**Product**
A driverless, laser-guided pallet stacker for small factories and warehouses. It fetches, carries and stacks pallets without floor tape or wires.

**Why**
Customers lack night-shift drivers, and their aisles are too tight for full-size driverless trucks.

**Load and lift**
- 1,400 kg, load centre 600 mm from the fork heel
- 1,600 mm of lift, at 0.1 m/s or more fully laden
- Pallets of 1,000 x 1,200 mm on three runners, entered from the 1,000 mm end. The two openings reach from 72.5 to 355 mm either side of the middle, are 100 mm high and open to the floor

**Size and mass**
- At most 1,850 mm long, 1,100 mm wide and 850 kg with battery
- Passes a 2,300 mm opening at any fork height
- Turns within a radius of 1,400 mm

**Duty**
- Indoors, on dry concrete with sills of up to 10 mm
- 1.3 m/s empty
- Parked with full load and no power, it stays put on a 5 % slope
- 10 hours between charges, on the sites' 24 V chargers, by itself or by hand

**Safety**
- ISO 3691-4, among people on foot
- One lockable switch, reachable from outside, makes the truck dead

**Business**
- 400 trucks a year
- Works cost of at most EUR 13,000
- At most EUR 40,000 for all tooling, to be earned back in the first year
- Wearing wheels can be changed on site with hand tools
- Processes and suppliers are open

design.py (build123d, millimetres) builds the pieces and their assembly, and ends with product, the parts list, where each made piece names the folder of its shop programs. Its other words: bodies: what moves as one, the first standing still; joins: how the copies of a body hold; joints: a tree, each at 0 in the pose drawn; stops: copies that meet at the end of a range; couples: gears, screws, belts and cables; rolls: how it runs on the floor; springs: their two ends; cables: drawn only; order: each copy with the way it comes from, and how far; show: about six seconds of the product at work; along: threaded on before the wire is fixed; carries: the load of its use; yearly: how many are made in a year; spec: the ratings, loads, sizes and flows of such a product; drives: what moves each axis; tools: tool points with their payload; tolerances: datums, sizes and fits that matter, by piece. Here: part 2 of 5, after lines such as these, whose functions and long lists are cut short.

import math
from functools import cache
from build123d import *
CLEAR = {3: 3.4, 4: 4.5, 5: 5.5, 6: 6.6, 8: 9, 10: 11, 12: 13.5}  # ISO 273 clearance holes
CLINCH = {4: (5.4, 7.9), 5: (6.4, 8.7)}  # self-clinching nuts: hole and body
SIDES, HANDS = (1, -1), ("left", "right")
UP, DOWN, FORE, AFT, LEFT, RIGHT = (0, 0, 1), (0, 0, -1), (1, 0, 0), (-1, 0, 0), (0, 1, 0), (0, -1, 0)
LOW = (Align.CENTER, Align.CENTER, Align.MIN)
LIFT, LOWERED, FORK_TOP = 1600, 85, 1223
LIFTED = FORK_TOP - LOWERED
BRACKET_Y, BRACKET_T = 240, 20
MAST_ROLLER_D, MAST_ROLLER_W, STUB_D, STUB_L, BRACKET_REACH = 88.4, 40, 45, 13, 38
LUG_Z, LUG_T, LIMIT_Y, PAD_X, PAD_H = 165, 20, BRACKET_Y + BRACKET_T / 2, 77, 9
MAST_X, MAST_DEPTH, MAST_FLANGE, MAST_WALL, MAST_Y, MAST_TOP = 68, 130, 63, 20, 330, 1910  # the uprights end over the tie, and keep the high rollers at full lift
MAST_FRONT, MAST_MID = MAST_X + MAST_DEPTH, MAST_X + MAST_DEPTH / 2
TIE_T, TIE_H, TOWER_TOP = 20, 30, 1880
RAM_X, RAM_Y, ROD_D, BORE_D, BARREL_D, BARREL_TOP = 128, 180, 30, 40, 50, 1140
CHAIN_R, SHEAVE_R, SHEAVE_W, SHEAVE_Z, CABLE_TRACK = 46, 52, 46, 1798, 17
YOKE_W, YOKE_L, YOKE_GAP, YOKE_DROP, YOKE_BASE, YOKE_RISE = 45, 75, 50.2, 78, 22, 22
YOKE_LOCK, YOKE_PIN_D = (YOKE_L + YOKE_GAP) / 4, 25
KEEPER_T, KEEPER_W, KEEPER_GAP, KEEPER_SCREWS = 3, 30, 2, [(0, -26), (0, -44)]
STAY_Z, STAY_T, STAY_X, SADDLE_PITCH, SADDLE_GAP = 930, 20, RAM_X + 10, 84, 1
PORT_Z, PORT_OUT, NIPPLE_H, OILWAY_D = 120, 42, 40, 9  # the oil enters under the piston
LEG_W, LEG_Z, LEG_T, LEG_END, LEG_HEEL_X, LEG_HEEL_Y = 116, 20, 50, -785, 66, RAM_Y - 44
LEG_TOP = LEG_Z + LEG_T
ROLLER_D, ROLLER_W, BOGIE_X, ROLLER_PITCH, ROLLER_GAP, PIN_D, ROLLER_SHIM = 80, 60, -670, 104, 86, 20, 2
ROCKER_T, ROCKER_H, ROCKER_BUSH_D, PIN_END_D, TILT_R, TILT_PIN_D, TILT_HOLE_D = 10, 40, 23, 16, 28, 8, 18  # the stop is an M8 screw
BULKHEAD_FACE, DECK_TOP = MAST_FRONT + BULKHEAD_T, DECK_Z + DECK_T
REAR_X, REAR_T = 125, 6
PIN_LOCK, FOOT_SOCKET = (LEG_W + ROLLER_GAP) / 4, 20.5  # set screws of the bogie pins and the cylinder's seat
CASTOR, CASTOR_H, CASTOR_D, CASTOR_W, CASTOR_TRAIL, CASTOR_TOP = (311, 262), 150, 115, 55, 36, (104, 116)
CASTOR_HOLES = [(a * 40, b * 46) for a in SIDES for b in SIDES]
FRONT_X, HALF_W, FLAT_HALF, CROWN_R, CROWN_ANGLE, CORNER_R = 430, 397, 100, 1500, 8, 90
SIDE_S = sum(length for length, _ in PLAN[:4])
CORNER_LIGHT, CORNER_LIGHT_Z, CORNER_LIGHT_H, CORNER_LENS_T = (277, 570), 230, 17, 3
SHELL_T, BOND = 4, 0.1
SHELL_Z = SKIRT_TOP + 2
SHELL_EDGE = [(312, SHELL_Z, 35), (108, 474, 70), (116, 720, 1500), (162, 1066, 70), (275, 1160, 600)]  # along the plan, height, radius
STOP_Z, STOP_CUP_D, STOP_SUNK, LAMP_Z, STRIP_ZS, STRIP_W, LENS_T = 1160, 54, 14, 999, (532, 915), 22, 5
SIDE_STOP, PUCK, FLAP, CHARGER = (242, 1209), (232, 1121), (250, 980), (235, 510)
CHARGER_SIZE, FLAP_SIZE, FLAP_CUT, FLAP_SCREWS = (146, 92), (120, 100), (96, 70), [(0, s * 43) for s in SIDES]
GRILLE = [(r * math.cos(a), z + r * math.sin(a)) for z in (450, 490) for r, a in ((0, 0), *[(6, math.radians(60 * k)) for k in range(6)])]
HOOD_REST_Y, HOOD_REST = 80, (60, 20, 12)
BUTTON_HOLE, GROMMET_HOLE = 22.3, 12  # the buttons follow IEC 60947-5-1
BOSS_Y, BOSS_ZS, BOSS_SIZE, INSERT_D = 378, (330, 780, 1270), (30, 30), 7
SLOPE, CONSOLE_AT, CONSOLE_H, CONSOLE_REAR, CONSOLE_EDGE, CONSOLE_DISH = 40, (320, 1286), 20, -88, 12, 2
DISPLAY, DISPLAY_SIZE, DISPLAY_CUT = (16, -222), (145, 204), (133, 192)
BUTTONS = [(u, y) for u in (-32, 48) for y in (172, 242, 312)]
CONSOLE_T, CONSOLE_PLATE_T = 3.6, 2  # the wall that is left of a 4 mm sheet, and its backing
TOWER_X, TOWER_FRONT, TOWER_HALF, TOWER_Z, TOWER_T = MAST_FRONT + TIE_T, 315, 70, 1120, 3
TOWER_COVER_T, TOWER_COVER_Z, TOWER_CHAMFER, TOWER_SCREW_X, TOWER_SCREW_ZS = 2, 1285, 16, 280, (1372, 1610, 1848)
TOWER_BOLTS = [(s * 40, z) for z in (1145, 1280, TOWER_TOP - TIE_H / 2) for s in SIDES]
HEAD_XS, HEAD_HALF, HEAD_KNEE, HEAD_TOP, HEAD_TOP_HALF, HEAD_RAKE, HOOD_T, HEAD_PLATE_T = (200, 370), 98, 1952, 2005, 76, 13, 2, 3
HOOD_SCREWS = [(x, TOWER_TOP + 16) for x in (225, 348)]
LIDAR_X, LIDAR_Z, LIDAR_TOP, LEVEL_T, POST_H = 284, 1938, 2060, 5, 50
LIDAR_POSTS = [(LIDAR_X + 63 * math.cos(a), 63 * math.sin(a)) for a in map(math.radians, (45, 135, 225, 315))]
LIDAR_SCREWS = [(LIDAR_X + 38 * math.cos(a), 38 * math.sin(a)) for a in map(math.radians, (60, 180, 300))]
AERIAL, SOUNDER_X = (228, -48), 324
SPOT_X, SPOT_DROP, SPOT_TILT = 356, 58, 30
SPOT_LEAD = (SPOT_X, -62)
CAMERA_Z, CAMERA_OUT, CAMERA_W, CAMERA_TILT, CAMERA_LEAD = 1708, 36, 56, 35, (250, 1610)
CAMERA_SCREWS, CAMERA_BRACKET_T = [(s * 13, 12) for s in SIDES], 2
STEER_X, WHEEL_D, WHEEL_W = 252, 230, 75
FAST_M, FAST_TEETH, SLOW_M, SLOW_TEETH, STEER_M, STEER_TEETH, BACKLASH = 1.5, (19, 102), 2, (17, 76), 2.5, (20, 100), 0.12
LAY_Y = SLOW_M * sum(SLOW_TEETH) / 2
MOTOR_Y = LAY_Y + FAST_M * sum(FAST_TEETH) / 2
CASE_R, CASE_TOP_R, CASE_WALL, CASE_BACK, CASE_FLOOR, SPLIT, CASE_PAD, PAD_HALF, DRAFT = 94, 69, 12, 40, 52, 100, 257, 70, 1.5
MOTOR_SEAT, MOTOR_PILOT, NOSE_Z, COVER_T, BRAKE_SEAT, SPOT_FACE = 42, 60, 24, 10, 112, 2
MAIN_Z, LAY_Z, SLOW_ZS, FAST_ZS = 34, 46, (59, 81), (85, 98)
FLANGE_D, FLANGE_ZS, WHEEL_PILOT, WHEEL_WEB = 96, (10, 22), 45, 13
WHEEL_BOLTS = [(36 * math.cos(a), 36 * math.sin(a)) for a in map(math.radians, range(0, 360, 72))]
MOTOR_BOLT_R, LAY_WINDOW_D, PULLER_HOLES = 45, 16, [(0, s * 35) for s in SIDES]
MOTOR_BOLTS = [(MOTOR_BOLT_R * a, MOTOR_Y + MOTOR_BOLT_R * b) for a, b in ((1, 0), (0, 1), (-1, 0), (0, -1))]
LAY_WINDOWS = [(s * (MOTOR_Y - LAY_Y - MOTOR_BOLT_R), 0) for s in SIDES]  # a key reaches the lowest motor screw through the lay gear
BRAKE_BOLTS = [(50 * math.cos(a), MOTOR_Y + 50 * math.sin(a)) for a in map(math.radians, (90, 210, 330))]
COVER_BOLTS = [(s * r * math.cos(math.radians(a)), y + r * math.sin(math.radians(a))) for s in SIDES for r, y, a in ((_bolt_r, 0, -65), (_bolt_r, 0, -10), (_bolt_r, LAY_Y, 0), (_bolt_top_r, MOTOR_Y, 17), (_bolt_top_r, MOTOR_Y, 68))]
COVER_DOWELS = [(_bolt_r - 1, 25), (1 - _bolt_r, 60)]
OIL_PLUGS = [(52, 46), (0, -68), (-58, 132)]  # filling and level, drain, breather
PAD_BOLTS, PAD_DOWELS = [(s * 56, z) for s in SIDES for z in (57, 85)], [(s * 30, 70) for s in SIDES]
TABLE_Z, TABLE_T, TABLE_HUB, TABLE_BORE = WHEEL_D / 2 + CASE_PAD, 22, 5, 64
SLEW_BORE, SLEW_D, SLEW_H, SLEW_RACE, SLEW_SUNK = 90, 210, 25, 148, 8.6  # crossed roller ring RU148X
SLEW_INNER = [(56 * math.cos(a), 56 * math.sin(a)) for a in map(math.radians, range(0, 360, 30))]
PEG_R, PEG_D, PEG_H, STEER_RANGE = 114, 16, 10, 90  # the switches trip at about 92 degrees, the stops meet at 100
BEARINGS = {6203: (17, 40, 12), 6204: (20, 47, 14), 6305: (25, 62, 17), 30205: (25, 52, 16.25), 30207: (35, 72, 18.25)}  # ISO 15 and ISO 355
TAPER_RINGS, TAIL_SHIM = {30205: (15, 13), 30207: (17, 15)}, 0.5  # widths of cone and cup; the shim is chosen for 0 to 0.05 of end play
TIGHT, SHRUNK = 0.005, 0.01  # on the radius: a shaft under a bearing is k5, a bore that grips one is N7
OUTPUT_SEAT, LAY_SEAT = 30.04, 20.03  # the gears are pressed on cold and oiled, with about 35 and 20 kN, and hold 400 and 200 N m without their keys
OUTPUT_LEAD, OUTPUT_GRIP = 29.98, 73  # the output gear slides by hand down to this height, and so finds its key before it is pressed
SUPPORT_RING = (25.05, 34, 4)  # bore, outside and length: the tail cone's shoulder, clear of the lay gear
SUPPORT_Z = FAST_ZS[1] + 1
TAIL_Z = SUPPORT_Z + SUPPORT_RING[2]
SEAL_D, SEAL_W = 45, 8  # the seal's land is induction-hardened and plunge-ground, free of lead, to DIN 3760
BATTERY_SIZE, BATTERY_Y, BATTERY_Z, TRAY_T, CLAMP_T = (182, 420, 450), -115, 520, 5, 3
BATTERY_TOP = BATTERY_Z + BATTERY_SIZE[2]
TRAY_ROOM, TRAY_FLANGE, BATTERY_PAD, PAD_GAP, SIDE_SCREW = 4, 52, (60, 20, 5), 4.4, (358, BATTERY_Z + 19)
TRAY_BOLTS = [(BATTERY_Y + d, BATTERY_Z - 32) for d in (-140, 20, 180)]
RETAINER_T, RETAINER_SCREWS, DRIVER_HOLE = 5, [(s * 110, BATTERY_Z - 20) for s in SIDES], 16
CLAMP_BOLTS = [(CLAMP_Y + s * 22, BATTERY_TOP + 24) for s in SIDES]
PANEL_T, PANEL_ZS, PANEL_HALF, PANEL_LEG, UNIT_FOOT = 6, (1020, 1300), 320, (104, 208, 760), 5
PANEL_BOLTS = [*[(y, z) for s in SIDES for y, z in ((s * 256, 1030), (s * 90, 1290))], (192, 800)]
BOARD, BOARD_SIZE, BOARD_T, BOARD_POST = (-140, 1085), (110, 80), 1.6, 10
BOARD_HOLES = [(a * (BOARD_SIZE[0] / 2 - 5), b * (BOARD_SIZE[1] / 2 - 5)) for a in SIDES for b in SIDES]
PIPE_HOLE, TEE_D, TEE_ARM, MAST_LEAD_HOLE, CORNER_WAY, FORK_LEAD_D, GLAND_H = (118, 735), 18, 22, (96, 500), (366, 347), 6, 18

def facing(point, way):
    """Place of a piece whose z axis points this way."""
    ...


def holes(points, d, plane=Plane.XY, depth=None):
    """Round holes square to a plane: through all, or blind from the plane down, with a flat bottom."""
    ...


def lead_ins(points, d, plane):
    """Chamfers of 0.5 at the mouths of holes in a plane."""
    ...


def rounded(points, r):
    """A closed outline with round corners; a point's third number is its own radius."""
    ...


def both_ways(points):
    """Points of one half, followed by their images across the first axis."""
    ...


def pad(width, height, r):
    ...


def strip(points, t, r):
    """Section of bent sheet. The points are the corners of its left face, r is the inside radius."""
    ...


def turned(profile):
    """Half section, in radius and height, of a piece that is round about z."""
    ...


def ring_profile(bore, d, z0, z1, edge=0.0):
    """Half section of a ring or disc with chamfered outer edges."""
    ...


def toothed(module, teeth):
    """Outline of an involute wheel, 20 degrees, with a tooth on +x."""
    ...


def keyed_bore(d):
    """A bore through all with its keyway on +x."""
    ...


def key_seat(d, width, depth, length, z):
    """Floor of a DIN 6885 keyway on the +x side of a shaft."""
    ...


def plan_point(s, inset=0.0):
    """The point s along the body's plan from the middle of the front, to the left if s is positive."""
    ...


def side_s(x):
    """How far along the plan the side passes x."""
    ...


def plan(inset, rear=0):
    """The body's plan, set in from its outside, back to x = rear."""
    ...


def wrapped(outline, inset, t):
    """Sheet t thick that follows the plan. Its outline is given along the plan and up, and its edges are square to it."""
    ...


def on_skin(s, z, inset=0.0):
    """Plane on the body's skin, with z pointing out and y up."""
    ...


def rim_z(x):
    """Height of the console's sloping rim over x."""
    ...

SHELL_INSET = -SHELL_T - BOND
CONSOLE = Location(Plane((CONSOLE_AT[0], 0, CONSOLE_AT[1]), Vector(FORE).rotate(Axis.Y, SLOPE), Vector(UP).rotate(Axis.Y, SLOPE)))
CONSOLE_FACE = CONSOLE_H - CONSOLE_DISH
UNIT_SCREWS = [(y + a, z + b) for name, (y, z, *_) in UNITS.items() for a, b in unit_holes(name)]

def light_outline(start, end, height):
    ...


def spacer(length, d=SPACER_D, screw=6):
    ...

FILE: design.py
# ------------------------------------------------------------------ chain wheels and load roller bogies
@cache
def make_yoke():
    """The clevis on a ram; its origin lies on the chain wheel's axis."""
    with BuildPart() as yoke:
        extrude(Plane.XZ * rounded([(-YOKE_W / 2, -YOKE_DROP, 0), (YOKE_W / 2, -YOKE_DROP, 0), (YOKE_W / 2, YOKE_RISE), (-YOKE_W / 2, YOKE_RISE)], 0), amount=YOKE_L / 2, both=True)
        extrude(Plane.YZ * rounded([(-YOKE_GAP / 2, YOKE_BASE - YOKE_DROP, 0), (YOKE_GAP / 2, YOKE_BASE - YOKE_DROP, 0), (YOKE_GAP / 2, 50), (-YOKE_GAP / 2, 50)], 0), amount=YOKE_W, both=True, mode=Mode.SUBTRACT)
        holes([(0, 0)], YOKE_PIN_D, Plane.XZ)
        lead_ins([(0, 0)], YOKE_PIN_D, Plane((0, YOKE_L / 2, 0), FORE, LEFT))
        holes([(0, 0)], 20, Plane.XY.offset(YOKE_BASE - YOKE_DROP), YOKE_BASE)  # the rod goes in with thread lock
        holes([(0, YOKE_LOCK)], 6, Plane.XY.offset(YOKE_RISE), YOKE_RISE)
        holes(KEEPER_SCREWS, 6, Plane.XZ)
    return yoke.part


KEEPER_TOP = SHEAVE_R + KEEPER_GAP + KEEPER_T


@cache
def make_chain_keeper():  # holds a slack chain and the leads in their tracks
    side = YOKE_L / 2 + KEEPER_T
    with BuildPart() as keeper:
        extrude(Plane.YZ * strip([(-SHEAVE_W / 2, KEEPER_TOP), (side, KEEPER_TOP), (side, KEEPER_SCREWS[-1][1] - 11)], KEEPER_T, KEEPER_T), amount=KEEPER_W / 2, both=True)
        holes(KEEPER_SCREWS, CLEAR[6], Plane.XZ)
    return keeper.part


def sheave_profile():
    """Outer and inner line of a chain wheel: a track for the leaf chain, and a groove for a lead in each flange."""
    half, track, seat = SHEAVE_W / 2, CHAIN_R - 6, BEARINGS[6305][1] / 2 - SHRUNK
    side = [(SHEAVE_R - 0.5, half), (SHEAVE_R, half - 0.5), (SHEAVE_R, CABLE_TRACK + 4), (CHAIN_R - 3.5, CABLE_TRACK + 4), (CHAIN_R - 3.5, CABLE_TRACK - 4), (SHEAVE_R, CABLE_TRACK - 4), (SHEAVE_R, 10.5), (track, 10.5)]
    bore = [(seat - 3, half - BEARINGS[6305][2]), (seat, half - BEARINGS[6305][2]), (seat, half - 0.5), (seat + 0.5, half)]
    return both_ways(side), bore


@cache
def make_chain_wheel():
    outer, bore = sheave_profile()
    with BuildPart() as wheel:
        revolve(turned([*bore, *outer, *[(r, -z) for r, z in bore[::-1]]]), Axis.Z)
    return wheel.part


SHEAVE_SPACER = (YOKE_PIN_D, 33, SHEAVE_W - 2 * BEARINGS[6305][2])  # bore, outside, length


@cache
def make_bearing_spacer():  # between a chain wheel's inner rings
    bore, d, length = SHEAVE_SPACER
    with BuildPart() as sleeve:
        revolve(turned(ring_profile(bore, d, 0, length)), Axis.Z)
    return sleeve.part


def pin_profile(d, length, groove):
    """A plain pin with lead-ins, and a groove for its set screw."""
    r, half = d / 2 - 0.01, length / 2
    return [(0, -half), (r - 1, -half), (r, 1 - half), (r, groove - 3.2), (r - 1, groove - 3.2), (r - 1, groove + 3.2), (r, groove + 3.2), (r, half - 1), (r - 1, half), (0, half)]


BOGIE_PIN, SHEAVE_PIN = pin_profile(PIN_D, LEG_W, PIN_LOCK), pin_profile(YOKE_PIN_D, YOKE_L, YOKE_LOCK)
ROCKER_Y = ROLLER_W / 2 + ROLLER_SHIM


def pin_end(r, way):
    """Half of a roller pin, from its end inward."""
    end = ROCKER_Y + ROCKER_T
    return [(x, way * z) for x, z in ((0, end), (r - 0.8, end), (r, end - 1), (r, ROCKER_Y), (PIN_D / 2 - 0.5, ROCKER_Y), (PIN_D / 2 - 0.01, ROCKER_Y - 0.5))]


ROLLER_PIN = [*pin_end(PIN_END_D / 2 - 0.015, 1), *pin_end(PIN_END_D / 2 + 0.02, -1)[::-1]]  # pressed into the inner rocker; the outer one slips on, and set screws hold it
ROCKER_ENDS = [(s * ROLLER_PITCH / 2, 0) for s in SIDES]
ROCKER_TIPS, ROCKER_LOCK_L = [facing((s * (ROLLER_PITCH + ROCKER_H) / 2, 0, ROCKER_T / 2), (s, 0, 0)) for s in SIDES], (ROCKER_H - PIN_END_D) // 2


@cache
def make_rocker():  # a pair of them shares a leg's load between its two rollers
    with BuildPart() as rocker:
        with BuildSketch():
            SlotCenterToCenter(ROLLER_PITCH, ROCKER_H)
        extrude(amount=ROCKER_T)
        holes([(0, 0)], ROCKER_BUSH_D)
        holes(ROCKER_ENDS, PIN_END_D)
        holes([(TILT_R, 0)], TILT_HOLE_D)
        for place in ROCKER_TIPS:
            holes([(0, 0)], 5, Plane(place), ROCKER_H / 2)
    return rocker.part


@cache
def make_bogie_pin():
    with BuildPart() as pin:
        revolve(turned(BOGIE_PIN), Axis.Z)
    return pin.part


@cache
def make_roller_pin():
    with BuildPart() as pin:
        revolve(turned(ROLLER_PIN), Axis.Z)
    return pin.part


@cache
def make_chain_wheel_pin():
    with BuildPart() as pin:
        revolve(turned(SHEAVE_PIN), Axis.Z)
    return pin.part


# ------------------------------------------------------------------ drive unit, all
def egg(inset):
    """Outline of the gear case round its three shafts."""
    low, top = CASE_R - inset, CASE_TOP_R - inset
    lean = math.asin((low - top) / (MOTOR_Y - LAY_Y))
    knee, neck = (low * math.cos(lean), LAY_Y + low * math.sin(lean)), (top * math.cos(lean), MOTOR_Y + top * math.sin(lean))
    with BuildSketch(mode=Mode.PRIVATE) as outline:
        with BuildLine():
            ThreePointArc((-low, 0), (0, -low), (low, 0))
            ThreePointArc(neck, (0, MOTOR_Y + top), (-neck[0], neck[1]))
            for s in SIDES:
                Line((s * low, 0), (s * low, LAY_Y))
                RadiusArc((s * low, LAY_Y), (s * knee[0], knee[1]), -s * low)
                Line((s * knee[0], knee[1]), (s * neck[0], neck[1]))
        make_face()
    return outline.sketch


def drafted(wide, narrow, z_wide, z_narrow):
    return Solid.make_loft([Pos(0, 0, z) * outline.face().outer_wire() for outline, z in ((wide, z_wide), (narrow, z_narrow))], ruled=True)


def case_casting(stock=0.0):
    """The gear case as it leaves the sand, with stock on its joint, its nose and its pad."""
    slope, top = math.tan(math.radians(DRAFT)), SPLIT + stock

    def foot(z):
        less = (SPLIT - z) * slope
        return rounded([(less - PAD_HALF, 150, 0), (PAD_HALF - less, 150, 0), (PAD_HALF - less, CASE_PAD + 3.5 - less), (less - PAD_HALF, CASE_PAD + 3.5 - less)], 6)

    with BuildPart(mode=Mode.PRIVATE) as case:
        add(drafted(egg(-stock * slope), egg((SPLIT - CASE_BACK) * slope), top, CASE_BACK))
        add(drafted(foot(top), foot(CASE_BACK), top, CASE_BACK))
        with Locations((0, 0, NOSE_Z - stock)):
            Cone(44 - stock / 8, 46, CASE_BACK - NOSE_Z + stock, align=LOW)
        add(drafted(egg(CASE_WALL - (stock + 1) * slope), egg(CASE_WALL + (SPLIT - CASE_FLOOR) * slope), top + 1, CASE_FLOOR), mode=Mode.SUBTRACT)
        with Locations((0, LAY_Y, CASE_FLOOR)):
            Cone(30, 27, 4, align=LOW)
        fillet([e for e in case.edges() if abs(e.bounding_box().max.Z - CASE_FLOOR) < 0.01 and abs(e.bounding_box().min.Z - CASE_FLOOR) < 0.01], 3)
        fillet([e for e in case.edges().filter_by(GeomType.CIRCLE) if abs(e.radius - 46) < 0.01], 3)
    return case.part


CASE_BORES = [((0, 0), 62, NOSE_Z), ((0, 0), BEARINGS[30207][1] - 2 * SHRUNK, MAIN_Z), ((0, LAY_Y), BEARINGS[6203][1] - 6, LAY_Z - 1), ((0, LAY_Y), BEARINGS[6203][1], LAY_Z), ((0, MOTOR_Y), MOTOR_PILOT, CASE_BACK)]
TAIL_SEAT = TAIL_Z - SPLIT + BEARINGS[30205][2] + TAIL_SHIM
COVER_BORES = [((0, 0), BEARINGS[30205][1] - 8, TAIL_SEAT + 1), ((0, 0), BEARINGS[30205][1], TAIL_SEAT), ((0, LAY_Y), BEARINGS[6203][1] - 6, 13.5), ((0, LAY_Y), BEARINGS[6203][1], 12.2), ((0, MOTOR_Y), 22, 12)]
MOTOR_D = 120


@cache
def make_gear_case():
    """Holds gear oil up to the level plug. Its joint, its motor seat and the screws that pass into the oil are closed with anaerobic sealant."""
    joint, seat = Plane.XY.offset(SPLIT), Plane((0, CASE_PAD, 0), AFT, LEFT)
    with BuildPart() as case:
        add(case_casting())
        with Locations((0, CASE_PAD, 0)):
            Box(200, 20, 300, align=(Align.CENTER, Align.MIN, Align.CENTER), mode=Mode.SUBTRACT)
        for centre, d, floor in CASE_BORES:
            holes([centre], d, Plane.XY.offset(CASE_FLOOR + 8), CASE_FLOOR + 8 - floor)
        holes([(0, MOTOR_Y)], MOTOR_D + 4, Plane.XY.offset(MOTOR_SEAT), 5)
        holes(MOTOR_BOLTS, 12, Plane.XY.offset(CASE_FLOOR + 5), 5 + SPOT_FACE)
        holes(MOTOR_BOLTS, CLEAR[6], Plane.XY.offset(CASE_FLOOR), 20)
        holes(COVER_BOLTS, 6, joint, 16)
        holes(COVER_DOWELS, 6)
        holes(PAD_BOLTS, 10, seat, 25)
        holes(PAD_DOWELS, 8, seat, 12)
    return case.part


def cover_casting(stock=0.0):
    """The gear cover as it leaves the sand, with stock on its joint and its brake seat."""
    slope = math.tan(math.radians(2 * DRAFT))
    with BuildPart(mode=Mode.PRIVATE) as cover:
        add(drafted(egg(-stock * slope), egg(COVER_T * slope), -stock, COVER_T))
        for y, r, high in ((0, 35, 16), (LAY_Y, 28, 9), (MOTOR_Y, 53, BRAKE_SEAT - SPLIT - COVER_T + stock)):
            with Locations((0, y, COVER_T)):
                Cone(r + 2, r + 2 - high * 0.25, high, align=LOW)
        fillet([e for e in cover.edges().filter_by(GeomType.CIRCLE) if abs(e.center().Z - COVER_T) < 0.01 and e.is_closed], 2.5)
    return cover.part


@cache
def make_gear_cover():
    joint = Plane((0, 0, 0), AFT, DOWN)
    with BuildPart() as cover:
        add(cover_casting())
        for centre, d, depth in COVER_BORES:
            holes([centre], d, joint, depth)
        holes(COVER_BOLTS, CLEAR[6])
        holes(COVER_BOLTS, 15, Plane.XY.offset(COVER_T + 5), 5 + SPOT_FACE)
        holes(COVER_DOWELS, 6)
        holes(BRAKE_BOLTS, 5)
        holes(OIL_PLUGS, 12)
        holes(OIL_PLUGS, 20, Plane.XY.offset(COVER_T + 5), 5 + SPOT_FACE)
    return cover.part


CLIP_Z, CLIP_R, CONE_Z, _seat, _lead = SLOW_ZS[1], 14.3, MAIN_Z + BEARINGS[30207][2] - TAPER_RINGS[30207][0], OUTPUT_SEAT / 2, OUTPUT_LEAD / 2
WHEEL_SHAFT = [(0, 2), (WHEEL_PILOT / 2 - 1, 2), (WHEEL_PILOT / 2 - 0.02, 3), (WHEEL_PILOT / 2 - 0.02, FLANGE_ZS[0]), (FLANGE_D / 2 - 1, FLANGE_ZS[0]), (FLANGE_D / 2, FLANGE_ZS[0] + 1),
               (FLANGE_D / 2, FLANGE_ZS[1] - 1), (FLANGE_D / 2 - 1, FLANGE_ZS[1]), (SEAL_D / 2, FLANGE_ZS[1]), (SEAL_D / 2, CONE_Z - 2.25), (SEAL_D / 2 - 1.25, CONE_Z), (17.5 + TIGHT, CONE_Z), (17.5 + TIGHT, CONE_Z + 16), (17, CONE_Z + 16.5),
               (_seat, CONE_Z + 16.5), (_seat, OUTPUT_GRIP), (_lead, OUTPUT_GRIP + 1), (_lead, CLIP_Z), (CLIP_R, CLIP_Z), (CLIP_R, CLIP_Z + 1.6), (_lead, CLIP_Z + 1.6), (_lead, CLIP_Z + 3.3), (14, CLIP_Z + 4.3),
               (14, SUPPORT_Z), (12.5 + TIGHT, SUPPORT_Z), (12.5 + TIGHT, TAIL_Z + 14), (11.5, TAIL_Z + 15), (0, TAIL_Z + 15)]
WHEEL_KEY, LAY_KEY = (30, 8, 4, 25, 66), (20, 6, 3.5, 14, 90)  # shaft, width, depth, length, middle


@cache
def make_wheel_shaft():
    with BuildPart() as shaft:
        revolve(turned(WHEEL_SHAFT), Axis.Z)
        holes(WHEEL_BOLTS, 10)
        extrude(key_seat(*WHEEL_KEY), amount=10, mode=Mode.SUBTRACT)
    return shaft.part


@cache
def make_support_ring():  # the 30205 wants a shoulder of 31 or more
    bore, d, length = SUPPORT_RING
    with BuildPart() as ring:
        revolve(turned(ring_profile(bore, d, 0, length)), Axis.Z)
    return ring.part


def tip_r(module, teeth):
    return module * (teeth + 2) / 2


def gear(module, teeth, profile):
    """The turned body of a gear, and its rim of teeth."""
    tip = tip_r(module, teeth)
    core, (low, high) = tip - 2.6 * module, sorted(z for r, z in profile if r == tip)
    rim = Face(toothed(module, teeth).outer_wire(), [Wire.make_circle(core)])
    with BuildPart(mode=Mode.PRIVATE) as wheel:
        revolve(turned([(core if r == tip else r, z) for r, z in profile]), Axis.Z)
    return wheel.part, Solid.extrude(Pos(0, 0, low) * rim, (0, 0, high - low))


def hubbed(bore, hub_d, hub_z, module, teeth, z0, z1):
    """Half section of a gear blank with a hub under it."""
    tip, r = tip_r(module, teeth), bore / 2
    hub = [(hub_d / 2, hub_z), (hub_d / 2, z0)] if hub_z < z0 else []
    return [(r, hub_z + 0.5), (r + 0.5, hub_z), *hub, (tip, z0), (tip, z1), (r + 0.5, z1), (r, z1 - 0.5)]


OUTPUT_GEAR = hubbed(30, 46, MAIN_Z + BEARINGS[30207][2], SLOW_M, SLOW_TEETH[1], *SLOW_ZS)
LAY_GEAR = hubbed(20, 34, SLOW_ZS[1] + 1, FAST_M, FAST_TEETH[1], *FAST_ZS)
MOTOR_PINION = hubbed(12, 24, FAST_ZS[0] - 12, FAST_M, FAST_TEETH[0], FAST_ZS[0] - 2, FAST_ZS[1])
STEERING_PINION = hubbed(20, 0, 0, STEER_M, STEER_TEETH[0], 0, TABLE_T)
_lay_tip = tip_r(SLOW_M, SLOW_TEETH[0])
LAY_SHAFT = [(0, LAY_Z), (7.7, LAY_Z), (8.5 + TIGHT, LAY_Z + 0.8), (8.5 + TIGHT, LAY_Z + 12), (11.5, LAY_Z + 12), (11.5, SLOW_ZS[0]), (_lay_tip, SLOW_ZS[0]), (_lay_tip, SLOW_ZS[1] + 1), (LAY_SEAT / 2, SLOW_ZS[1] + 1),
             (LAY_SEAT / 2, FAST_ZS[1] - 0.5), (9.5, FAST_ZS[1]), (8.5 + TIGHT, FAST_ZS[1]), (8.5 + TIGHT, SPLIT + 11.2), (7.7, SPLIT + 12), (0, SPLIT + 12)]
_table_tip, _hub_top = tip_r(STEER_M, STEER_TEETH[1]), TABLE_T + TABLE_HUB
TURNTABLE = [(TABLE_BORE / 2, 2), (TABLE_BORE / 2 + 2, 0), (_table_tip, 0), (_table_tip, TABLE_T), (68, TABLE_T), (68, _hub_top), (SLEW_BORE / 2 - 0.02, _hub_top), (SLEW_BORE / 2 - 0.02, _hub_top + 4),
             (SLEW_BORE / 2 - 1, _hub_top + 5), (TABLE_BORE / 2 + 2, _hub_top + 5), (TABLE_BORE / 2, _hub_top + 3)]


@cache
def make_output_gear():
    body, teeth = gear(SLOW_M, SLOW_TEETH[1], OUTPUT_GEAR)
    with BuildPart() as wheel:
        add(body)
        keyed_bore(30)
        holes(PULLER_HOLES, 10)
        add(teeth)
    return wheel.part


@cache
def make_lay_gear():
    body, teeth = gear(FAST_M, FAST_TEETH[1], LAY_GEAR)
    with BuildPart() as wheel:
        add(body)
        keyed_bore(20)
        holes(LAY_WINDOWS, LAY_WINDOW_D)
        add(teeth)
    return wheel.part


@cache
def make_motor_pinion():
    body, teeth = gear(FAST_M, FAST_TEETH[0], MOTOR_PINION)
    with BuildPart() as pinion:
        add(body)
        keyed_bore(12)
        add(teeth)
    return pinion.part


@cache
def make_lay_shaft():
    body, teeth = gear(SLOW_M, SLOW_TEETH[0], LAY_SHAFT)
    with BuildPart() as shaft:
        add(body)
        extrude(key_seat(*LAY_KEY), amount=5, mode=Mode.SUBTRACT)
        add(teeth)
    return shaft.part


@cache
def make_steering_pinion():
    body, teeth = gear(STEER_M, STEER_TEETH[0], STEERING_PINION)
    with BuildPart() as pinion:
        add(body)
        keyed_bore(20)
        add(teeth)
    return pinion.part


@cache
def make_stop_sleeve():
    return spacer(PEG_H, PEG_D, 10)


TABLE_SUNK, TABLE_SUNK_D = 11, 18


@cache
def make_turntable():
    body, teeth = gear(STEER_M, STEER_TEETH[1], TURNTABLE)
    with BuildPart() as table:
        add(body)
        holes(SLEW_INNER, 8)
        holes(PAD_BOLTS, CLEAR[10])
        holes(PAD_BOLTS, TABLE_SUNK_D, Plane.XY.offset(TABLE_T), TABLE_SUNK)
        holes(PAD_DOWELS, 8)
        holes([(0, -PEG_R)], 10)
        add(teeth)
    return table.part


# ------------------------------------------------------------------ battery mount and electronics plate, all
BATTERY_X = BULKHEAD_FACE
BATTERY_FRONT = BATTERY_X + BATTERY_SIZE[0]
TRAY_LIP = Plane((SIDE_SCREW[0], BATTERY_SIZE[1] / 2 + TRAY_ROOM + TRAY_T, SIDE_SCREW[1]), FORE, LEFT)


@cache
def make_battery_tray():
    """A screw in the left lip holds the battery against the right one. With that, clamp and retainer unscrewed, it slides out to the front."""
    front, half, lip, low = BATTERY_FRONT + PAD_GAP, BATTERY_SIZE[1] / 2, BATTERY_Z + 32, BATTERY_Z - TRAY_FLANGE
    with BuildPart() as tray:
        extrude(Plane.XZ * strip([(BULKHEAD_FACE, low), (BULKHEAD_FACE, BATTERY_Z), (front, BATTERY_Z), (front, low)], TRAY_T, TRAY_T), amount=half - 15, both=True)
        extrude(Plane.YZ.offset(BATTERY_X + 25) * strip([(-half, lip), (-half, BATTERY_Z), (half + TRAY_ROOM, BATTERY_Z), (half + TRAY_ROOM, lip)], TRAY_T, TRAY_T), amount=BATTERY_SIZE[0] - 45)
        holes([(y - BATTERY_Y, z) for y, z in TRAY_BOLTS], CLEAR[8], Plane.YZ.offset(BULKHEAD_FACE + TRAY_T), TRAY_T)
        holes([(y - BATTERY_Y, z) for y, z in TRAY_BOLTS], DRIVER_HOLE, Plane.YZ.offset(front), TRAY_T)  # for the driver and those screws
        holes(RETAINER_SCREWS, 6, Plane.YZ.offset(front), TRAY_T)
        holes([(0, 0)], 6, TRAY_LIP, TRAY_T)
    return tray.part


@cache
def make_battery_retainer():
    half = RETAINER_SCREWS[0][0] + 40
    with BuildPart() as retainer:
        extrude(rounded([(s * half, z) for s in SIDES for z in (BATTERY_Z - TRAY_FLANGE, BATTERY_Z + 30)[::s]], 6), amount=RETAINER_T)
        holes(RETAINER_SCREWS, CLEAR[6])
    return retainer.part


@cache
def make_battery_clamp():
    t, front = CLAMP_T, BATTERY_FRONT + PAD_GAP + CLAMP_T
    with BuildPart() as clamp:
        extrude(Plane.XZ * strip([(BULKHEAD_FACE + t, BATTERY_TOP + 37), (BULKHEAD_FACE + t, BATTERY_TOP + t), (front, BATTERY_TOP + t), (front, BATTERY_TOP - 35)], t, t), amount=38, both=True)
        holes([(s * 22, CLAMP_BOLTS[0][1]) for s in SIDES], CLEAR[8], Plane.YZ)
    return clamp.part


@cache
def make_electronics_plate():
    (low, top), half = PANEL_ZS, PANEL_HALF
    notch = [(-RAM_Y - 36, low), (-RAM_Y - 36, low + 16), (-RAM_Y + 36, low + 16), (-RAM_Y + 36, low)]  # over the glands
    leg = [(PANEL_LEG[0], low), (PANEL_LEG[0], PANEL_LEG[2]), PANEL_LEG[1:], (PANEL_LEG[1], low)]  # beside the battery
    with BuildPart() as plate:
        extrude(rounded([(-half, low), *notch, *leg, (half, low), (half, top), (75, top), (75, TOWER_Z - 6), (-75, TOWER_Z - 6), (-75, top), (-half, top)], 5), amount=PANEL_T)
        holes(PANEL_BOLTS, CLEAR[6])
        holes(UNIT_SCREWS, 4)
        holes([(BOARD[0] + a, BOARD[1] + b) for a, b in BOARD_HOLES], 3)
    return plate.part


@cache
def make_lamp_board():
    with BuildPart() as board:
        Box(*BOARD_SIZE, BOARD_T, align=LOW)
        holes(BOARD_HOLES, 3.2)
    return board.part


# ------------------------------------------------------------------ tower and head
COLUMN_FRONT = TOWER_FRONT - TOWER_CHAMFER - 5
MAST_LEAD_Z = TOWER_TOP - 45  # the limit switch's lead
COLUMN_LEADS = [facing((242, TOWER_HALF, MAST_LEAD_Z), LEFT), facing((CAMERA_LEAD[0], -TOWER_HALF, CAMERA_LEAD[1]), RIGHT)]


@cache
def make_tower_column():
    with BuildPart() as column:
        extrude(Pos(0, 0, TOWER_Z) * strip([(COLUMN_FRONT, -TOWER_HALF), (TOWER_X, -TOWER_HALF), (TOWER_X, TOWER_HALF), (COLUMN_FRONT, TOWER_HALF)], TOWER_T, TOWER_T), amount=TOWER_TOP - TOWER_Z)
        holes(TOWER_BOLTS, CLEAR[8], Plane.YZ)
        holes([(TOWER_SCREW_X, z) for z in TOWER_SCREW_ZS], CLINCH[5][0], Plane.XZ)
        for place in COLUMN_LEADS:
            holes([(0, 0)], GROMMET_HOLE, Plane(place), TOWER_T)
    return column.part


@cache
def make_tower_cover():
    half, c, t = TOWER_HALF + TOWER_COVER_T + 0.2, TOWER_CHAMFER, TOWER_COVER_T
    with BuildPart() as cover:
        extrude(Pos(0, 0, TOWER_COVER_Z) * strip(both_ways([(TOWER_SCREW_X - 12, half), (TOWER_FRONT - c, half), (TOWER_FRONT, half - c)]), t, t), amount=TOWER_TOP - 1 - TOWER_COVER_Z)
        holes([(TOWER_SCREW_X, z) for z in TOWER_SCREW_ZS], CLEAR[5], Plane.XZ)
        holes([(y, CAMERA_Z + z) for y, z in CAMERA_SCREWS], CLINCH[4][0], Plane.YZ)
    return cover.part


HEAD_FLOOR, HEAD_PLATE_HALF = TOWER_TOP + HEAD_PLATE_T, HEAD_HALF - HOOD_T - 0.2
SOUNDER_SCREWS = [(SOUNDER_X, s * 29) for s in SIDES]


@cache
def make_head_plate():
    half, t, (rear, front) = HEAD_PLATE_HALF, HEAD_PLATE_T, HEAD_XS
    with BuildPart() as plate:
        extrude(Plane.YZ.offset(rear + 10) * strip([(half, TOWER_TOP + 26), (half, TOWER_TOP), (-half, TOWER_TOP), (-half, TOWER_TOP + 26)], t, t), amount=front - rear - 12)
        extrude(Plane.XZ * strip([(rear + 20, TOWER_TOP), (rear + 1, TOWER_TOP), (rear + 1, HEAD_KNEE + 10)], t, t), amount=half - 9, both=True)
        holes(HOOD_SCREWS, CLINCH[4][0], Plane.XZ)
        holes(LIDAR_POSTS, CLINCH[5][0])
        holes(SOUNDER_SCREWS, CLINCH[4][0])
        holes([(SPOT_X, 0)], CLEAR[6])
        holes([(262, 0)], 50)  # cable way into the tower
        holes([SPOT_LEAD], GROMMET_HOLE)
    return plate.part

@cache
def make_head_hood():
    (rear, front), knee, top = HEAD_XS, HEAD_KNEE, HEAD_TOP
    with BuildPart() as hood:
        extrude(Plane.YZ.offset(rear) * strip([(-HEAD_HALF, TOWER_TOP + 1), (-HEAD_HALF, knee), (-HEAD_TOP_HALF, top), (HEAD_TOP_HALF, top), (HEAD_HALF, knee), (HEAD_HALF, TOWER_TOP + 1)], HOOD_T, 16), amount=front - rear)
        for x, way in ((rear, 1), (front, -1)):  # the ends are raked above the knee
            extrude(Plane.XZ * rounded([(x, knee + 5), (x + way * HEAD_RAKE, top - 12), (x + way * HEAD_RAKE, top + 1), (x - way, top + 1), (x - way, knee + 5)], 0), amount=HEAD_HALF + 1, both=True, mode=Mode.SUBTRACT)
        for s in SIDES:  # slanted vents
            lean = Vector(0, s * (HEAD_TOP_HALF - HEAD_HALF), top - knee).normalized()
            with BuildSketch(Plane((0, s * (HEAD_HALF + HEAD_TOP_HALF) / 2, (knee + top) / 2 - 3), FORE, Vector(FORE).cross(lean))):
                with Locations(*[(rear + 34 + 17 * k, 0) for k in range(7)]):
                    SlotOverall(34, 6, rotation=120)
            extrude(amount=HOOD_T + 1, both=True, mode=Mode.SUBTRACT)
        holes(HOOD_SCREWS, CLEAR[4], Plane.XZ)
        holes([(LIDAR_X, 0)], 84)
        holes([AERIAL], 8)
    return hood.part


@cache
def make_levelling_plate():
    with BuildPart() as plate:
        with Locations((LIDAR_X, 0)):
            Cylinder(72, LEVEL_T, align=LOW)
        holes(LIDAR_POSTS + LIDAR_SCREWS, CLEAR[5])
        holes([(LIDAR_X, 0)], 40)
    return plate.part


@cache
def make_camera_bracket():
    half = CAMERA_W / 2 + CAMERA_BRACKET_T
    with BuildPart() as bracket:
        extrude(Pos(0, 0, -22) * strip([(CAMERA_OUT + 12, -half), (0, -half), (0, half), (CAMERA_OUT + 12, half)], CAMERA_BRACKET_T, CAMERA_BRACKET_T), amount=44)
        holes(CAMERA_SCREWS, CLEAR[4], Plane.YZ)
        holes([(CAMERA_OUT, 0)], CLEAR[4], Plane.XZ)
    return bracket.part


# ------------------------------------------------------------------ covers
def shell_blank():
    """The left shell: it laps over the centre panel and the console's rim, and stands proud of them."""
    rear, lap = side_s(REAR_X), 8
    shoulder = side_s(CONSOLE_AT[0] - (DECK_TOP - lap - CONSOLE_AT[1]) / math.tan(math.radians(SLOPE)))
    brow = [(s, rim_z(plan_point(s)[0]) + lap, r) for s, r in ((342, 80), (395, 200), (SIDE_S, 200), (shoulder, 12))]
    return wrapped(rounded([(rear, SHELL_Z, 3), *SHELL_EDGE, *brow, (rear, DECK_TOP, 3)], 0), SHELL_INSET, SHELL_T)


def shell_plane(side, place):
    return on_skin(side * side_s(place[0]), place[1], SHELL_INSET)


@cache
def make_left_shell():
    with BuildPart() as shell:
        add(shell_blank())
        for place in (SIDE_STOP, PUCK):
            holes([(0, 0)], BUTTON_HOLE, shell_plane(1, place), 10)
        with BuildSketch(shell_plane(1, FLAP)):
            RectangleRounded(*FLAP_CUT, 5)
        extrude(amount=-10, mode=Mode.SUBTRACT)
        holes(FLAP_SCREWS, CLEAR[4], shell_plane(1, FLAP), 10)
    return shell.part


@cache
def make_right_shell():
    with BuildPart() as shell:
        add(mirror(shell_blank(), Plane.XZ, mode=Mode.PRIVATE))
        holes([(0, 0)], BUTTON_HOLE, shell_plane(-1, SIDE_STOP), 10)
        with BuildSketch(shell_plane(-1, CHARGER)):
            RectangleRounded(*CHARGER_SIZE, 18)
        extrude(amount=-10, mode=Mode.SUBTRACT)
    return shell.part


STRIP_MID, STRIP_L = sum(STRIP_ZS) / 2, STRIP_ZS[1] - STRIP_ZS[0]


@cache
def make_centre_panel():
    brow = [(s, rim_z(plan_point(s)[0]) - 1.5, r) for s, r in ((356, 2), (335, 60), (290, 200), (195, 1000), (FLAT_HALF, 1000))]
    left = [(350, SHELL_Z, 3), (350, SHELL_Z + 25, 3), (150, 500, 60), (200, 1050, 60), (356, 1175, 10), *brow]
    with BuildPart() as panel:
        add(wrapped(rounded([*left, *[(-s, z, r) for s, z, r in left[::-1]]], 0), 0, SHELL_T))
        holes([(0, STOP_Z)], STOP_CUP_D, Plane.YZ)
        holes([(0, LAMP_Z)], BUTTON_HOLE, Plane.YZ)
        holes(GRILLE, 3, Plane.YZ)
        with BuildSketch(on_skin(0, STRIP_MID)):
            SlotOverall(STRIP_L, STRIP_W, rotation=90)
        extrude(amount=-10, mode=Mode.SUBTRACT)
    return panel.part


def console_body(wall, low=0.0):
    """The console's outside, or with a wall its room, from z = low up; it lies on its rim, x running down the slope."""
    top, rear = CONSOLE_H - wall, CONSOLE_REAR + wall
    with BuildPart(mode=Mode.PRIVATE) as body:
        add(CONSOLE.inverse() * extrude(plan(wall), amount=TOWER_TOP, mode=Mode.PRIVATE))
        extrude(Plane.XZ * rounded([(rear + (low - 1) / 10, low - 1), (250, low - 1), (250, top), (rear + top / 10, top)], 0), amount=HALF_W + 5, both=True, mode=Mode.INTERSECT)
        fillet([e for e in body.edges() if e.center().X < rear + 5 and abs(e.center().Y) > HALF_W - 10 and abs((e % 0).Z) > 0.9], 28 - wall)
        fillet(body.faces().sort_by(Axis.Z)[-1].edges(), CONSOLE_EDGE - wall)
        split(bisect_by=Plane.XY.offset(low), keep=Keep.TOP)

        def dish(grow):  # the face lies a little below the rim, which also runs round the tower
            return rounded(both_ways([(112 + grow, 150, 300), (98 + grow, 322 + grow, 30), (40, 372 + grow, 50), (-64 - grow, 372 + grow, 12), (-64 - grow, 102 - grow, 8), (8 - grow, 102 - grow, 14)]), 0)

        add(drafted(dish(2 + wall / 3), dish(-1 + wall / 3), top + 1, top - CONSOLE_DISH), mode=Mode.SUBTRACT)
    return body.part


TOWER_NOTCH = ((TOWER_FRONT + 1.5 - CONSOLE_AT[0] - (CONSOLE_FACE - CONSOLE_T) * math.sin(math.radians(SLOPE))) / math.cos(math.radians(SLOPE)), TOWER_HALF + 7)


def console_cut_outs():
    with BuildSketch(mode=Mode.PRIVATE) as cuts:
        with Locations(DISPLAY):
            RectangleRounded(*DISPLAY_CUT, 4)
        with Locations(*BUTTONS):
            Circle(BUTTON_HOLE / 2)
        add(rounded(both_ways([(CONSOLE_REAR - 10, TOWER_NOTCH[1], 0), (*TOWER_NOTCH, 5)]), 0))
    return cuts.sketch


@cache
def make_console():
    with BuildPart() as console:
        add(console_body(0))
        add(console_body(CONSOLE_T, -2), mode=Mode.SUBTRACT)
        extrude(console_cut_outs(), amount=CONSOLE_H + 1, both=True, mode=Mode.SUBTRACT)
    return console.part


@cache
def make_console_plate():
    with BuildPart() as plate:
        with BuildSketch():
            add(rounded(both_ways([(104, 120), (96, 330), (-60, 345), (-60, 108), (16, 108)]), 6))
            add(console_cut_outs(), mode=Mode.SUBTRACT)
        extrude(amount=CONSOLE_PLATE_T)
    return plate.part


@cache
def make_lap_strip():  # a tongue that backs the seam between panel and console
    with BuildPart() as lap:
        extrude(pad(48, 36, 3), amount=SHELL_T)
    return lap.part


@cache
def make_cover_boss():
    length, height = BOSS_SIZE
    with BuildPart() as boss:
        Box(2 * (HALF_W - BOSS_Y), height, length, align=LOW)
        holes([(0, 0)], INSERT_D)
    return boss.part


@cache
def make_hood_rest():  # slides onto the shelf and carries the hood's front
    length, height, t = HOOD_REST
    with BuildPart() as rest:
        extrude(rounded([(0, 0), (0, 2 * height), (-height, 2 * height), (-height, height, 8), (-length, height), (-length, 4), (8 - length, 0)], 0), amount=t)
    return rest.part


STOP_CUP = [(BUTTON_HOLE / 2, -STOP_SUNK - 3), (STOP_CUP_D / 2 - 0.1, -STOP_SUNK - 3), (STOP_CUP_D / 2 - 0.1, 0), (STOP_CUP_D / 2 + 5, 0), (STOP_CUP_D / 2 + 5, 1), (STOP_CUP_D / 2 + 4, 2),
            (STOP_CUP_D / 2 - 2.5, 2), (STOP_CUP_D / 2 - 3.5, 1), (STOP_CUP_D / 2 - 3.5, -STOP_SUNK), (BUTTON_HOLE / 2, -STOP_SUNK)]


@cache
def make_stop_cup():
    with BuildPart() as cup:
        revolve(turned(STOP_CUP), Axis.Z)
    return cup.part


@cache
def make_strip_lens():
    with BuildPart() as lens:
        with BuildSketch():
            SlotOverall(STRIP_L - 0.5, STRIP_W - 0.5, rotation=90)
        extrude(amount=LENS_T)
    return lens.part


@cache
def make_corner_lens():
    with BuildPart() as lens:
        add(wrapped(light_outline(*CORNER_LIGHT, CORNER_LIGHT_H), -CORNER_LENS_T - BOND, CORNER_LENS_T))
    return lens.part


# ------------------------------------------------------------------ bought parts, to their outside sizes
def solid_of(profile):
    with BuildPart(mode=Mode.PRIVATE) as piece:
        revolve(turned(profile), Axis.Z)
    return piece.part


def hex_socket(z, across_flats, depth):
    with BuildSketch(Plane.XY.offset(z - depth), mode=Mode.PRIVATE) as socket:
        RegularPolygon(across_flats / 2, 6, major_radius=False)
    extrude(socket.sketch, amount=depth + 1, mode=Mode.SUBTRACT)


def shank(d, length):
    return [(0, -length), (d / 2 - 0.5, -length), (d / 2, 0.5 - length)]


@cache
def make_cap_screw(d, length):  # ISO 4762
    head, key = {3: (5.5, 2.5), 4: (7, 3), 5: (8.5, 4), 6: (10, 5), 8: (13, 6), 10: (16, 8), 16: (24, 14)}[d]
    with BuildPart() as screw:
        add(solid_of([*shank(d, length), (d / 2, 0), (head / 2, 0), (head / 2, 0.9 * d), (head / 2 - 0.1 * d, d), (0, d)]))
        hex_socket(d, key, 0.55 * d)
    return screw.part


@cache
def make_button_screw(d, length):  # ISO 7380
    head, key = {4: (7.6, 2.5), 5: (9.5, 3), 6: (10.5, 4)}[d]
    with BuildPart() as screw:
        add(solid_of([*shank(d, length), (d / 2, 0), (head / 2, 0), (head / 2, 0.08 * d), (0.4 * head, 0.38 * d, d / 2), (0.24 * head, 0.55 * d), (0, 0.55 * d)]))
        hex_socket(0.55 * d, key, 0.35 * d)
    return screw.part


@cache
def make_sunk_screw(d, length):  # ISO 10642
    with BuildPart() as screw:
        add(solid_of([*shank(d, length), (d / 2, -0.62 * d), (1.12 * d, 0), (0, 0)]))
        hex_socket(0, {4: 2.5, 5: 3, 6: 4, 8: 5}[d], 0.4 * d)
    return screw.part


@cache
def make_set_screw(d, length):  # ISO 4026
    with BuildPart() as screw:
        add(solid_of([*shank(d, length), (d / 2, 0), (0, 0)]))
        hex_socket(0, d / 2, 0.6 * d)
    return screw.part


@cache
def make_nut(d, across_flats, height):
    with BuildPart() as nut:
        with BuildSketch():
            RegularPolygon(across_flats / 2, 6, major_radius=False, rotation=30)
            Circle(d / 2, mode=Mode.SUBTRACT)
        extrude(amount=height)
    return nut.part


SPLIT_PIN_D = 2.8  # diameter over both legs
SPLIT_PIN_L = 20  # length from the eye's foot to the end of the short leg
SPLIT_PIN_C = 5.6  # width of the eye
SPLIT_PIN_B = 6.4  # height of the eye
SPLIT_PIN_A = 3.2  # the long leg beyond the short one
SPLIT_PIN_PIN = 12  # diameter of the pin or bolt that it goes through
SPLIT_PIN_OPEN = 60  # angle by which each leg is bent


@cache
def make_split_pin():
    gap = 0.01 * SPLIT_PIN_D  # half the play between the legs
    r = (SPLIT_PIN_C - SPLIT_PIN_D) / 2 + gap  # inside of the eye
    h = SPLIT_PIN_B - SPLIT_PIN_C / 2  # its centre
    r_foot = (h * h + gap * gap - r * r) / (2 * (r - gap))
    x, z = (r_foot + gap) * r / (r_foot + r), r_foot * h / (r_foot + r)
    with BuildPart() as pin:
        for side, length in ((1, SPLIT_PIN_L + SPLIT_PIN_A), (-1, SPLIT_PIN_L)):
            with BuildSketch() as section:  # half-round wire, the flat inside
                Circle(SPLIT_PIN_D / 2)
                with Locations((side * (gap - SPLIT_PIN_D), 0)):
                    Rectangle(2 * SPLIT_PIN_D, 2 * SPLIT_PIN_D, mode=Mode.SUBTRACT)
            bend, turn = SPLIT_PIN_D, math.radians(SPLIT_PIN_OPEN)
            x_bent, z_bent = side * (gap + bend - bend * math.cos(turn)), -SPLIT_PIN_PIN - bend * math.sin(turn)
            tail = length - SPLIT_PIN_PIN - bend * turn
            with BuildLine(Plane.XZ) as leg:
                Line((side * gap, 0), (side * gap, -SPLIT_PIN_PIN))
                TangentArc((side * gap, -SPLIT_PIN_PIN), (x_bent, z_bent), tangent=(0, -1))
                Line((x_bent, z_bent), (x_bent + side * tail * math.sin(turn), z_bent - tail * math.cos(turn)))
            sweep(section.sketch, path=leg.line)
        with BuildLine(Plane.XZ) as eye_line:
            foot = TangentArc((-gap, 0), (-x, z), tangent=(0, 1))
            eye = TangentArc((-x, z), (x, z), tangent=foot % 1)
            TangentArc((x, z), (gap, 0), tangent=eye % 1)
        sweep(section.sketch, path=eye_line.line)
    return pin.part


@cache
def make_ring(bore, d, length, edge=0.0):
    """Washers, shim rings, dowels and seals."""
    return solid_of(ring_profile(bore, d, 0, length, edge))


@cache
def make_clinch_nut(d):
    hole, body = CLINCH[d]
    return solid_of([(d / 2, -0.9), (hole / 2, -0.9), (hole / 2, 0), (body / 2, 0), (body / 2, 2), (d / 2, 2)])


@cache
def make_gland():
    """M12 x 1.5; the hexagon seats on z = 0."""
    with BuildPart() as gland:
        with BuildSketch():
            RegularPolygon(7.5, 6, major_radius=False)
        extrude(amount=5)
        add(solid_of([(0, -8), (6, -8), (6, 7), (8, 7), (8, GLAND_H, 3), (0, GLAND_H)]))
        holes([(0, 0)], 8, Plane.XY.offset(8), 16)
        holes([(0, 0)], FORK_LEAD_D + 0.2)
    return gland.part


@cache
def make_insert():  # heat-set, M6
    return solid_of(ring_profile(6, INSERT_D, -10, 0))


@cache
def make_bearing(number, ring):
    bore, d, width = BEARINGS[number]
    race = bore + 0.32 * (d - bore)
    return solid_of(ring_profile(bore, race, 0, width) if ring == "inner" else ring_profile(race + 0.6, d, 0, width, 0.3))


@cache
def make_roller_bearing(ring):
    """NJ203. The outer ring is drawn with its rollers and cage as one; the inner ring lifts out on the side of its flange."""
    (bore, d, width), race, flange = BEARINGS[6203], 11.05, 12.5
    if ring == "outer":
        return solid_of([(race + 0.05, 0), *ring_profile(0, d, 0, width, 0.3)[1:-1], (flange + 0.5, width), (flange + 0.5, width - 2.05), (race + 0.05, width - 2.05)])
    return solid_of([(bore / 2, 0), (race - 0.5, 0), (race, 1), (race, width - 2), (flange, width - 2), (flange, width), (bore / 2, width)])


@cache
def make_taper_bearing(number, ring):
    """The cup's back lies on z = 0; the cone is drawn with its rollers and cage as one."""
    (bore, d, width), (cone, cup) = BEARINGS[number], TAPER_RINGS[number]
    race, slope, front = 0.4 * d, 0.25, width - cone
    if ring == "outer":
        return solid_of([(race, 0), (d / 2 - 1, 0), (d / 2, 1), (d / 2, cup), (race + slope * cup, cup)])
    return solid_of([(bore / 2, front), (race + slope * front - 0.1, front), (race + slope * cup - 0.1, cup), ((bore + d) / 4, width), (bore / 2 + 0.5, width), (bore / 2, width - 0.5)])


@cache
def make_key(width, height, length):  # DIN 6885 A
    with BuildPart() as key:
        with BuildSketch():
            SlotOverall(length, width)
        extrude(amount=height)
    return key.part


@cache
def make_circlip(groove, d, t):  # DIN 471
    with BuildPart() as clip:
        add(solid_of(ring_profile(groove, d, 0, t)))
        Box(d, 0.12 * groove, 10, align=(Align.MAX, Align.CENTER, Align.CENTER), mode=Mode.SUBTRACT)
    return clip.part


@cache
def make_standoff(d, across_flats, length, stud):
    with BuildPart() as post:
        with BuildSketch():
            RegularPolygon(across_flats / 2, 6, major_radius=False)
        extrude(amount=length)
        add(solid_of([*shank(d, stud), (d / 2, 0), (0, 0)]))
        holes([(0, 0)], d, Plane.XY.offset(length), min(length - 2, 12))
    return post.part


@cache
def make_lifting_eye():  # DIN 580, M16
    with BuildPart() as eye:
        add(solid_of([*shank(16, 27), (8, 0), (17.5, 0), (17.5, 5), (5, 12), (0, 12)]))
        with Locations(Location((0, 0, 30.5), (90, 0, 0))):
            Torus(24.5, 7)
    return eye.part


@cache
def make_oil_plug():  # M12 x 1.5
    with BuildPart() as plug:
        add(solid_of([*shank(12, 9), (6, 0), (8.5, 0), (8.5, 3), (0, 3)]))
        hex_socket(3, 6, 7)
    return plug.part


@cache
def make_breather():  # M12 x 1.5, with a sintered filter
    with BuildPart() as plug:
        with BuildSketch():
            RegularPolygon(8.5, 6, major_radius=False)
        extrude(amount=6)
        add(solid_of([*shank(12, 8), (6, 8, 1.5), (0, 8)]))
    return plug.part


@cache
def make_bottom_pad():
    return solid_of([*shank(6, 10), (3, 0), (10, 0), (10, PAD_H, 1), (0, PAD_H)])


@cache
def make_barrel_sensor():
    """M12 x 1 barrel; the sensing face lies at z = 0."""
    return solid_of([(0, 0), (5.5, 0), (6, 0.5), (6, 40), (4.5, 42), (4.5, 48), (0, 48)])


@cache
def make_load_roller():
    half, seat, (_, d, width) = ROLLER_W / 2, BEARINGS[6204][1] / 2 - SHRUNK, BEARINGS[6204]
    return solid_of(both_ways([(seat - 4, half - width), (seat, half - width), (seat, half), (ROLLER_D / 2, half, 4)]))


@cache
def make_castor_mount():
    with BuildPart() as mount:
        extrude(pad(*CASTOR_TOP, 10), amount=-6)
        add(solid_of([(0, -6), (38, -6), (38, -14), (0, -14)]))
        add(solid_of([(0, -14), (9, -14), (9, -22), (0, -22)]))
        holes(CASTOR_HOLES, CLEAR[8])
    return mount.part


CASTOR_AXLE = (-CASTOR_TRAIL, CASTOR_D / 2 - CASTOR_H)


@cache
def make_castor_fork():
    half, (x, z) = CASTOR_W / 2 + 2, CASTOR_AXLE
    with BuildPart() as fork:
        extrude(Plane.XZ * rounded([(34, -22, 0), (-40, -22, 0), (x - 18, z - 16), (x + 12, z - 16)], 12), amount=half + 5, both=True)
        with Locations((0, 0, -28)):
            Box(200, 2 * half, 200, align=(Align.CENTER, Align.CENTER, Align.MAX), mode=Mode.SUBTRACT)
        add(solid_of([(9.05, -14.1), (38, -14.1), (38, -22.1), (0, -22.1), (0, -22.05), (9.05, -22.05)]))
        holes([(0, 0)], 18.1, Plane.XY.offset(-14), 8.1)
        with Locations(Location((x, 0, z), (90, 0, 0))):
            Cylinder(7.5, 2 * half + 20)
    return fork.part


@cache
def make_castor_wheel():
    half = CASTOR_W / 2
    return solid_of(both_ways([(7.55, half + 1.8), (16, half + 1.8), (18, half - 8), (42, half - 8), (44, half), (CASTOR_D / 2, half, 6)]))


ROLLER_SEAT = MAST_Y - MAST_WALL - BRACKET_Y - BRACKET_T  # from the bracket to the channel's web
TREAD_Z = ROLLER_SEAT - 3.8 - MAST_ROLLER_W


@cache
def make_mast_roller_stub():
    """Weld-in stub of a combined bearing with its side-thrust roller, shimmed to 0.3 off the web; z = 0 seats on the bracket."""
    with BuildPart() as stub:
        add(solid_of([(0, -STUB_L), (STUB_D / 2 - 1, -STUB_L), (STUB_D / 2, 1 - STUB_L), (STUB_D / 2, 0), (29.5, 0), (29.5, TREAD_Z - 0.1), (26, TREAD_Z - 0.1), (26, ROLLER_SEAT - 3.3), (0, ROLLER_SEAT - 3.3)]))
        with Locations(Location((0, 0, ROLLER_SEAT - 13.3), (0, 90, 0))):
            Cylinder(13, 16)
    return stub.part


@cache
def make_mast_roller():
    return solid_of(ring_profile(52.1, MAST_ROLLER_D, TREAD_Z, TREAD_Z + MAST_ROLLER_W, 1.5))


ROD_L, PISTON_H = 1000, 40
ROD_TOP = SHEAVE_Z - YOKE_DROP
BORE_FLOOR = ROD_TOP - LIFTED / 2 - ROD_L


@cache
def make_cylinder_barrel():
    """Stands on z = 0. The port block at its foot points forward and holds the hose-burst valve."""
    top, floor, port, r = BARREL_TOP - LEG_TOP, BORE_FLOOR - LEG_TOP, PORT_Z - LEG_TOP, BARREL_D / 2
    gland = floor + PISTON_H + LIFT / 2
    with BuildPart() as barrel:
        add(solid_of([(0, -12), (9, -12), (10, -11), (10, 0), (r, 0), (r, top - 40), (r + 3, top - 37), (r + 3, top), (ROD_D / 2 + 0.05, top), (ROD_D / 2 + 0.05, gland), (BORE_D / 2, gland), (BORE_D / 2, floor), (0, floor)]))
        with Locations((r - 10, 0, port)):
            Box(PORT_OUT - r + 22, 24, 30, align=(Align.MIN, Align.CENTER, Align.CENTER))
        with Locations((PORT_OUT, 0, port)):
            Cylinder(8.3, NIPPLE_H, align=LOW)  # G3/8 nipple
        with Locations((0, 0, port - OILWAY_D / 2 - 1), (PORT_OUT, 0, port - OILWAY_D / 2 - 1)):
            Cylinder(OILWAY_D / 2 + 1, NIPPLE_H + 10, align=LOW, mode=Mode.SUBTRACT)
        holes([(0, 0)], OILWAY_D, Plane((PORT_OUT, 0, port), LEFT, FORE), PORT_OUT)
    return barrel.part


PIPE_X, TEE_L = RAM_X + PORT_OUT, 28


@cache
def make_pipe_tee():
    """Its branch passes the bulkhead along z and its run stands upright; the hexagon seats on z = 0."""
    run_axis = Plane((0, 0, PIPE_X - MAST_FRONT), UP, LEFT)
    with BuildPart() as tee:
        with BuildSketch():
            RegularPolygon(12, 6, major_radius=False)
        extrude(amount=-8)
        add(solid_of([(0, PIPE_X - MAST_FRONT), (8, PIPE_X - MAST_FRONT), (8, -4), (TEE_D / 2, -4), (TEE_D / 2, TEE_L - 0.5), (TEE_D / 2 - 0.5, TEE_L), (0, TEE_L)]))
        with Locations(run_axis):
            Cylinder(TEE_D / 2, 2 * TEE_ARM)
        holes([(0, 0)], OILWAY_D, run_axis)
        holes([(0, 0)], OILWAY_D - 1, Plane.XY.offset(TEE_L), TEE_L + MAST_FRONT - PIPE_X)
    return tee.part


@cache
def make_cylinder_rod():
    """The shoulder under the yoke lies at z = 0."""
    r = BORE_D / 2 - 0.05
    return solid_of([(0, -ROD_L), (r, -ROD_L), (r, PISTON_H - ROD_L), (ROD_D / 2, PISTON_H - ROD_L), (ROD_D / 2, 0), (10, 0), (10, 19), (9, 20), (0, 20)])


@cache
def make_saddle():
    r, foot, half = BARREL_D / 2, STAY_X - SADDLE_GAP - RAM_X, SADDLE_PITCH / 2
    with BuildPart() as saddle:
        with BuildSketch():
            Circle(r + 3)
            Rectangle(foot, 2 * r + 6, align=(Align.MIN, Align.CENTER))
            with Locations((foot - 1.5, 0)):
                Rectangle(3, 2 * half + 22)
            Circle(r, mode=Mode.SUBTRACT)
            Rectangle(50, 2 * r, align=(Align.MIN, Align.CENTER), mode=Mode.SUBTRACT)
            with Locations((foot, 0)):
                Rectangle(50, 200, align=(Align.MIN, Align.CENTER), mode=Mode.SUBTRACT)
        extrude(amount=STAY_T)
        holes([(s * half, STAY_T / 2) for s in SIDES], CLEAR[8], Plane.YZ)
    return saddle.part


ANCHOR_EYE, ANCHOR_PIN = 44, -44  # the chain's end pin and the split pin, over the face that the anchor stands in


@cache
def make_chain_anchor():
    with BuildPart() as anchor:
        add(solid_of([*shank(12, 50), (6, 24), (0, 24)]))
        with Locations((0, 0, 24)):
            Box(16, 22, 30, align=LOW)
        with Locations((0, 0, 34)):
            with GridLocations(0, 8.5, 1, 2):
                Box(20, 4.4, 30, align=LOW, mode=Mode.SUBTRACT)
        with Locations(Location((0, 0, ANCHOR_EYE), (90, 0, 0))):
            Cylinder(2.5, 25)
        holes([(0, ANCHOR_PIN)], 3.2, Plane.XZ)
    return anchor.part


@cache
def make_drive_wheel():
    half, web = WHEEL_W / 2, FLANGE_ZS[0]
    with BuildPart() as wheel:
        add(solid_of([(WHEEL_PILOT / 2, web), (WHEEL_PILOT / 2, web - WHEEL_WEB), (80, web - WHEEL_WEB, 6), (85, -half), (WHEEL_D / 2, -half, 7), (WHEEL_D / 2, half, 7), (85, half), (80, web, 6)]))
        holes(WHEEL_BOLTS, CLEAR[10])
    return wheel.part


MOTOR_L = 160
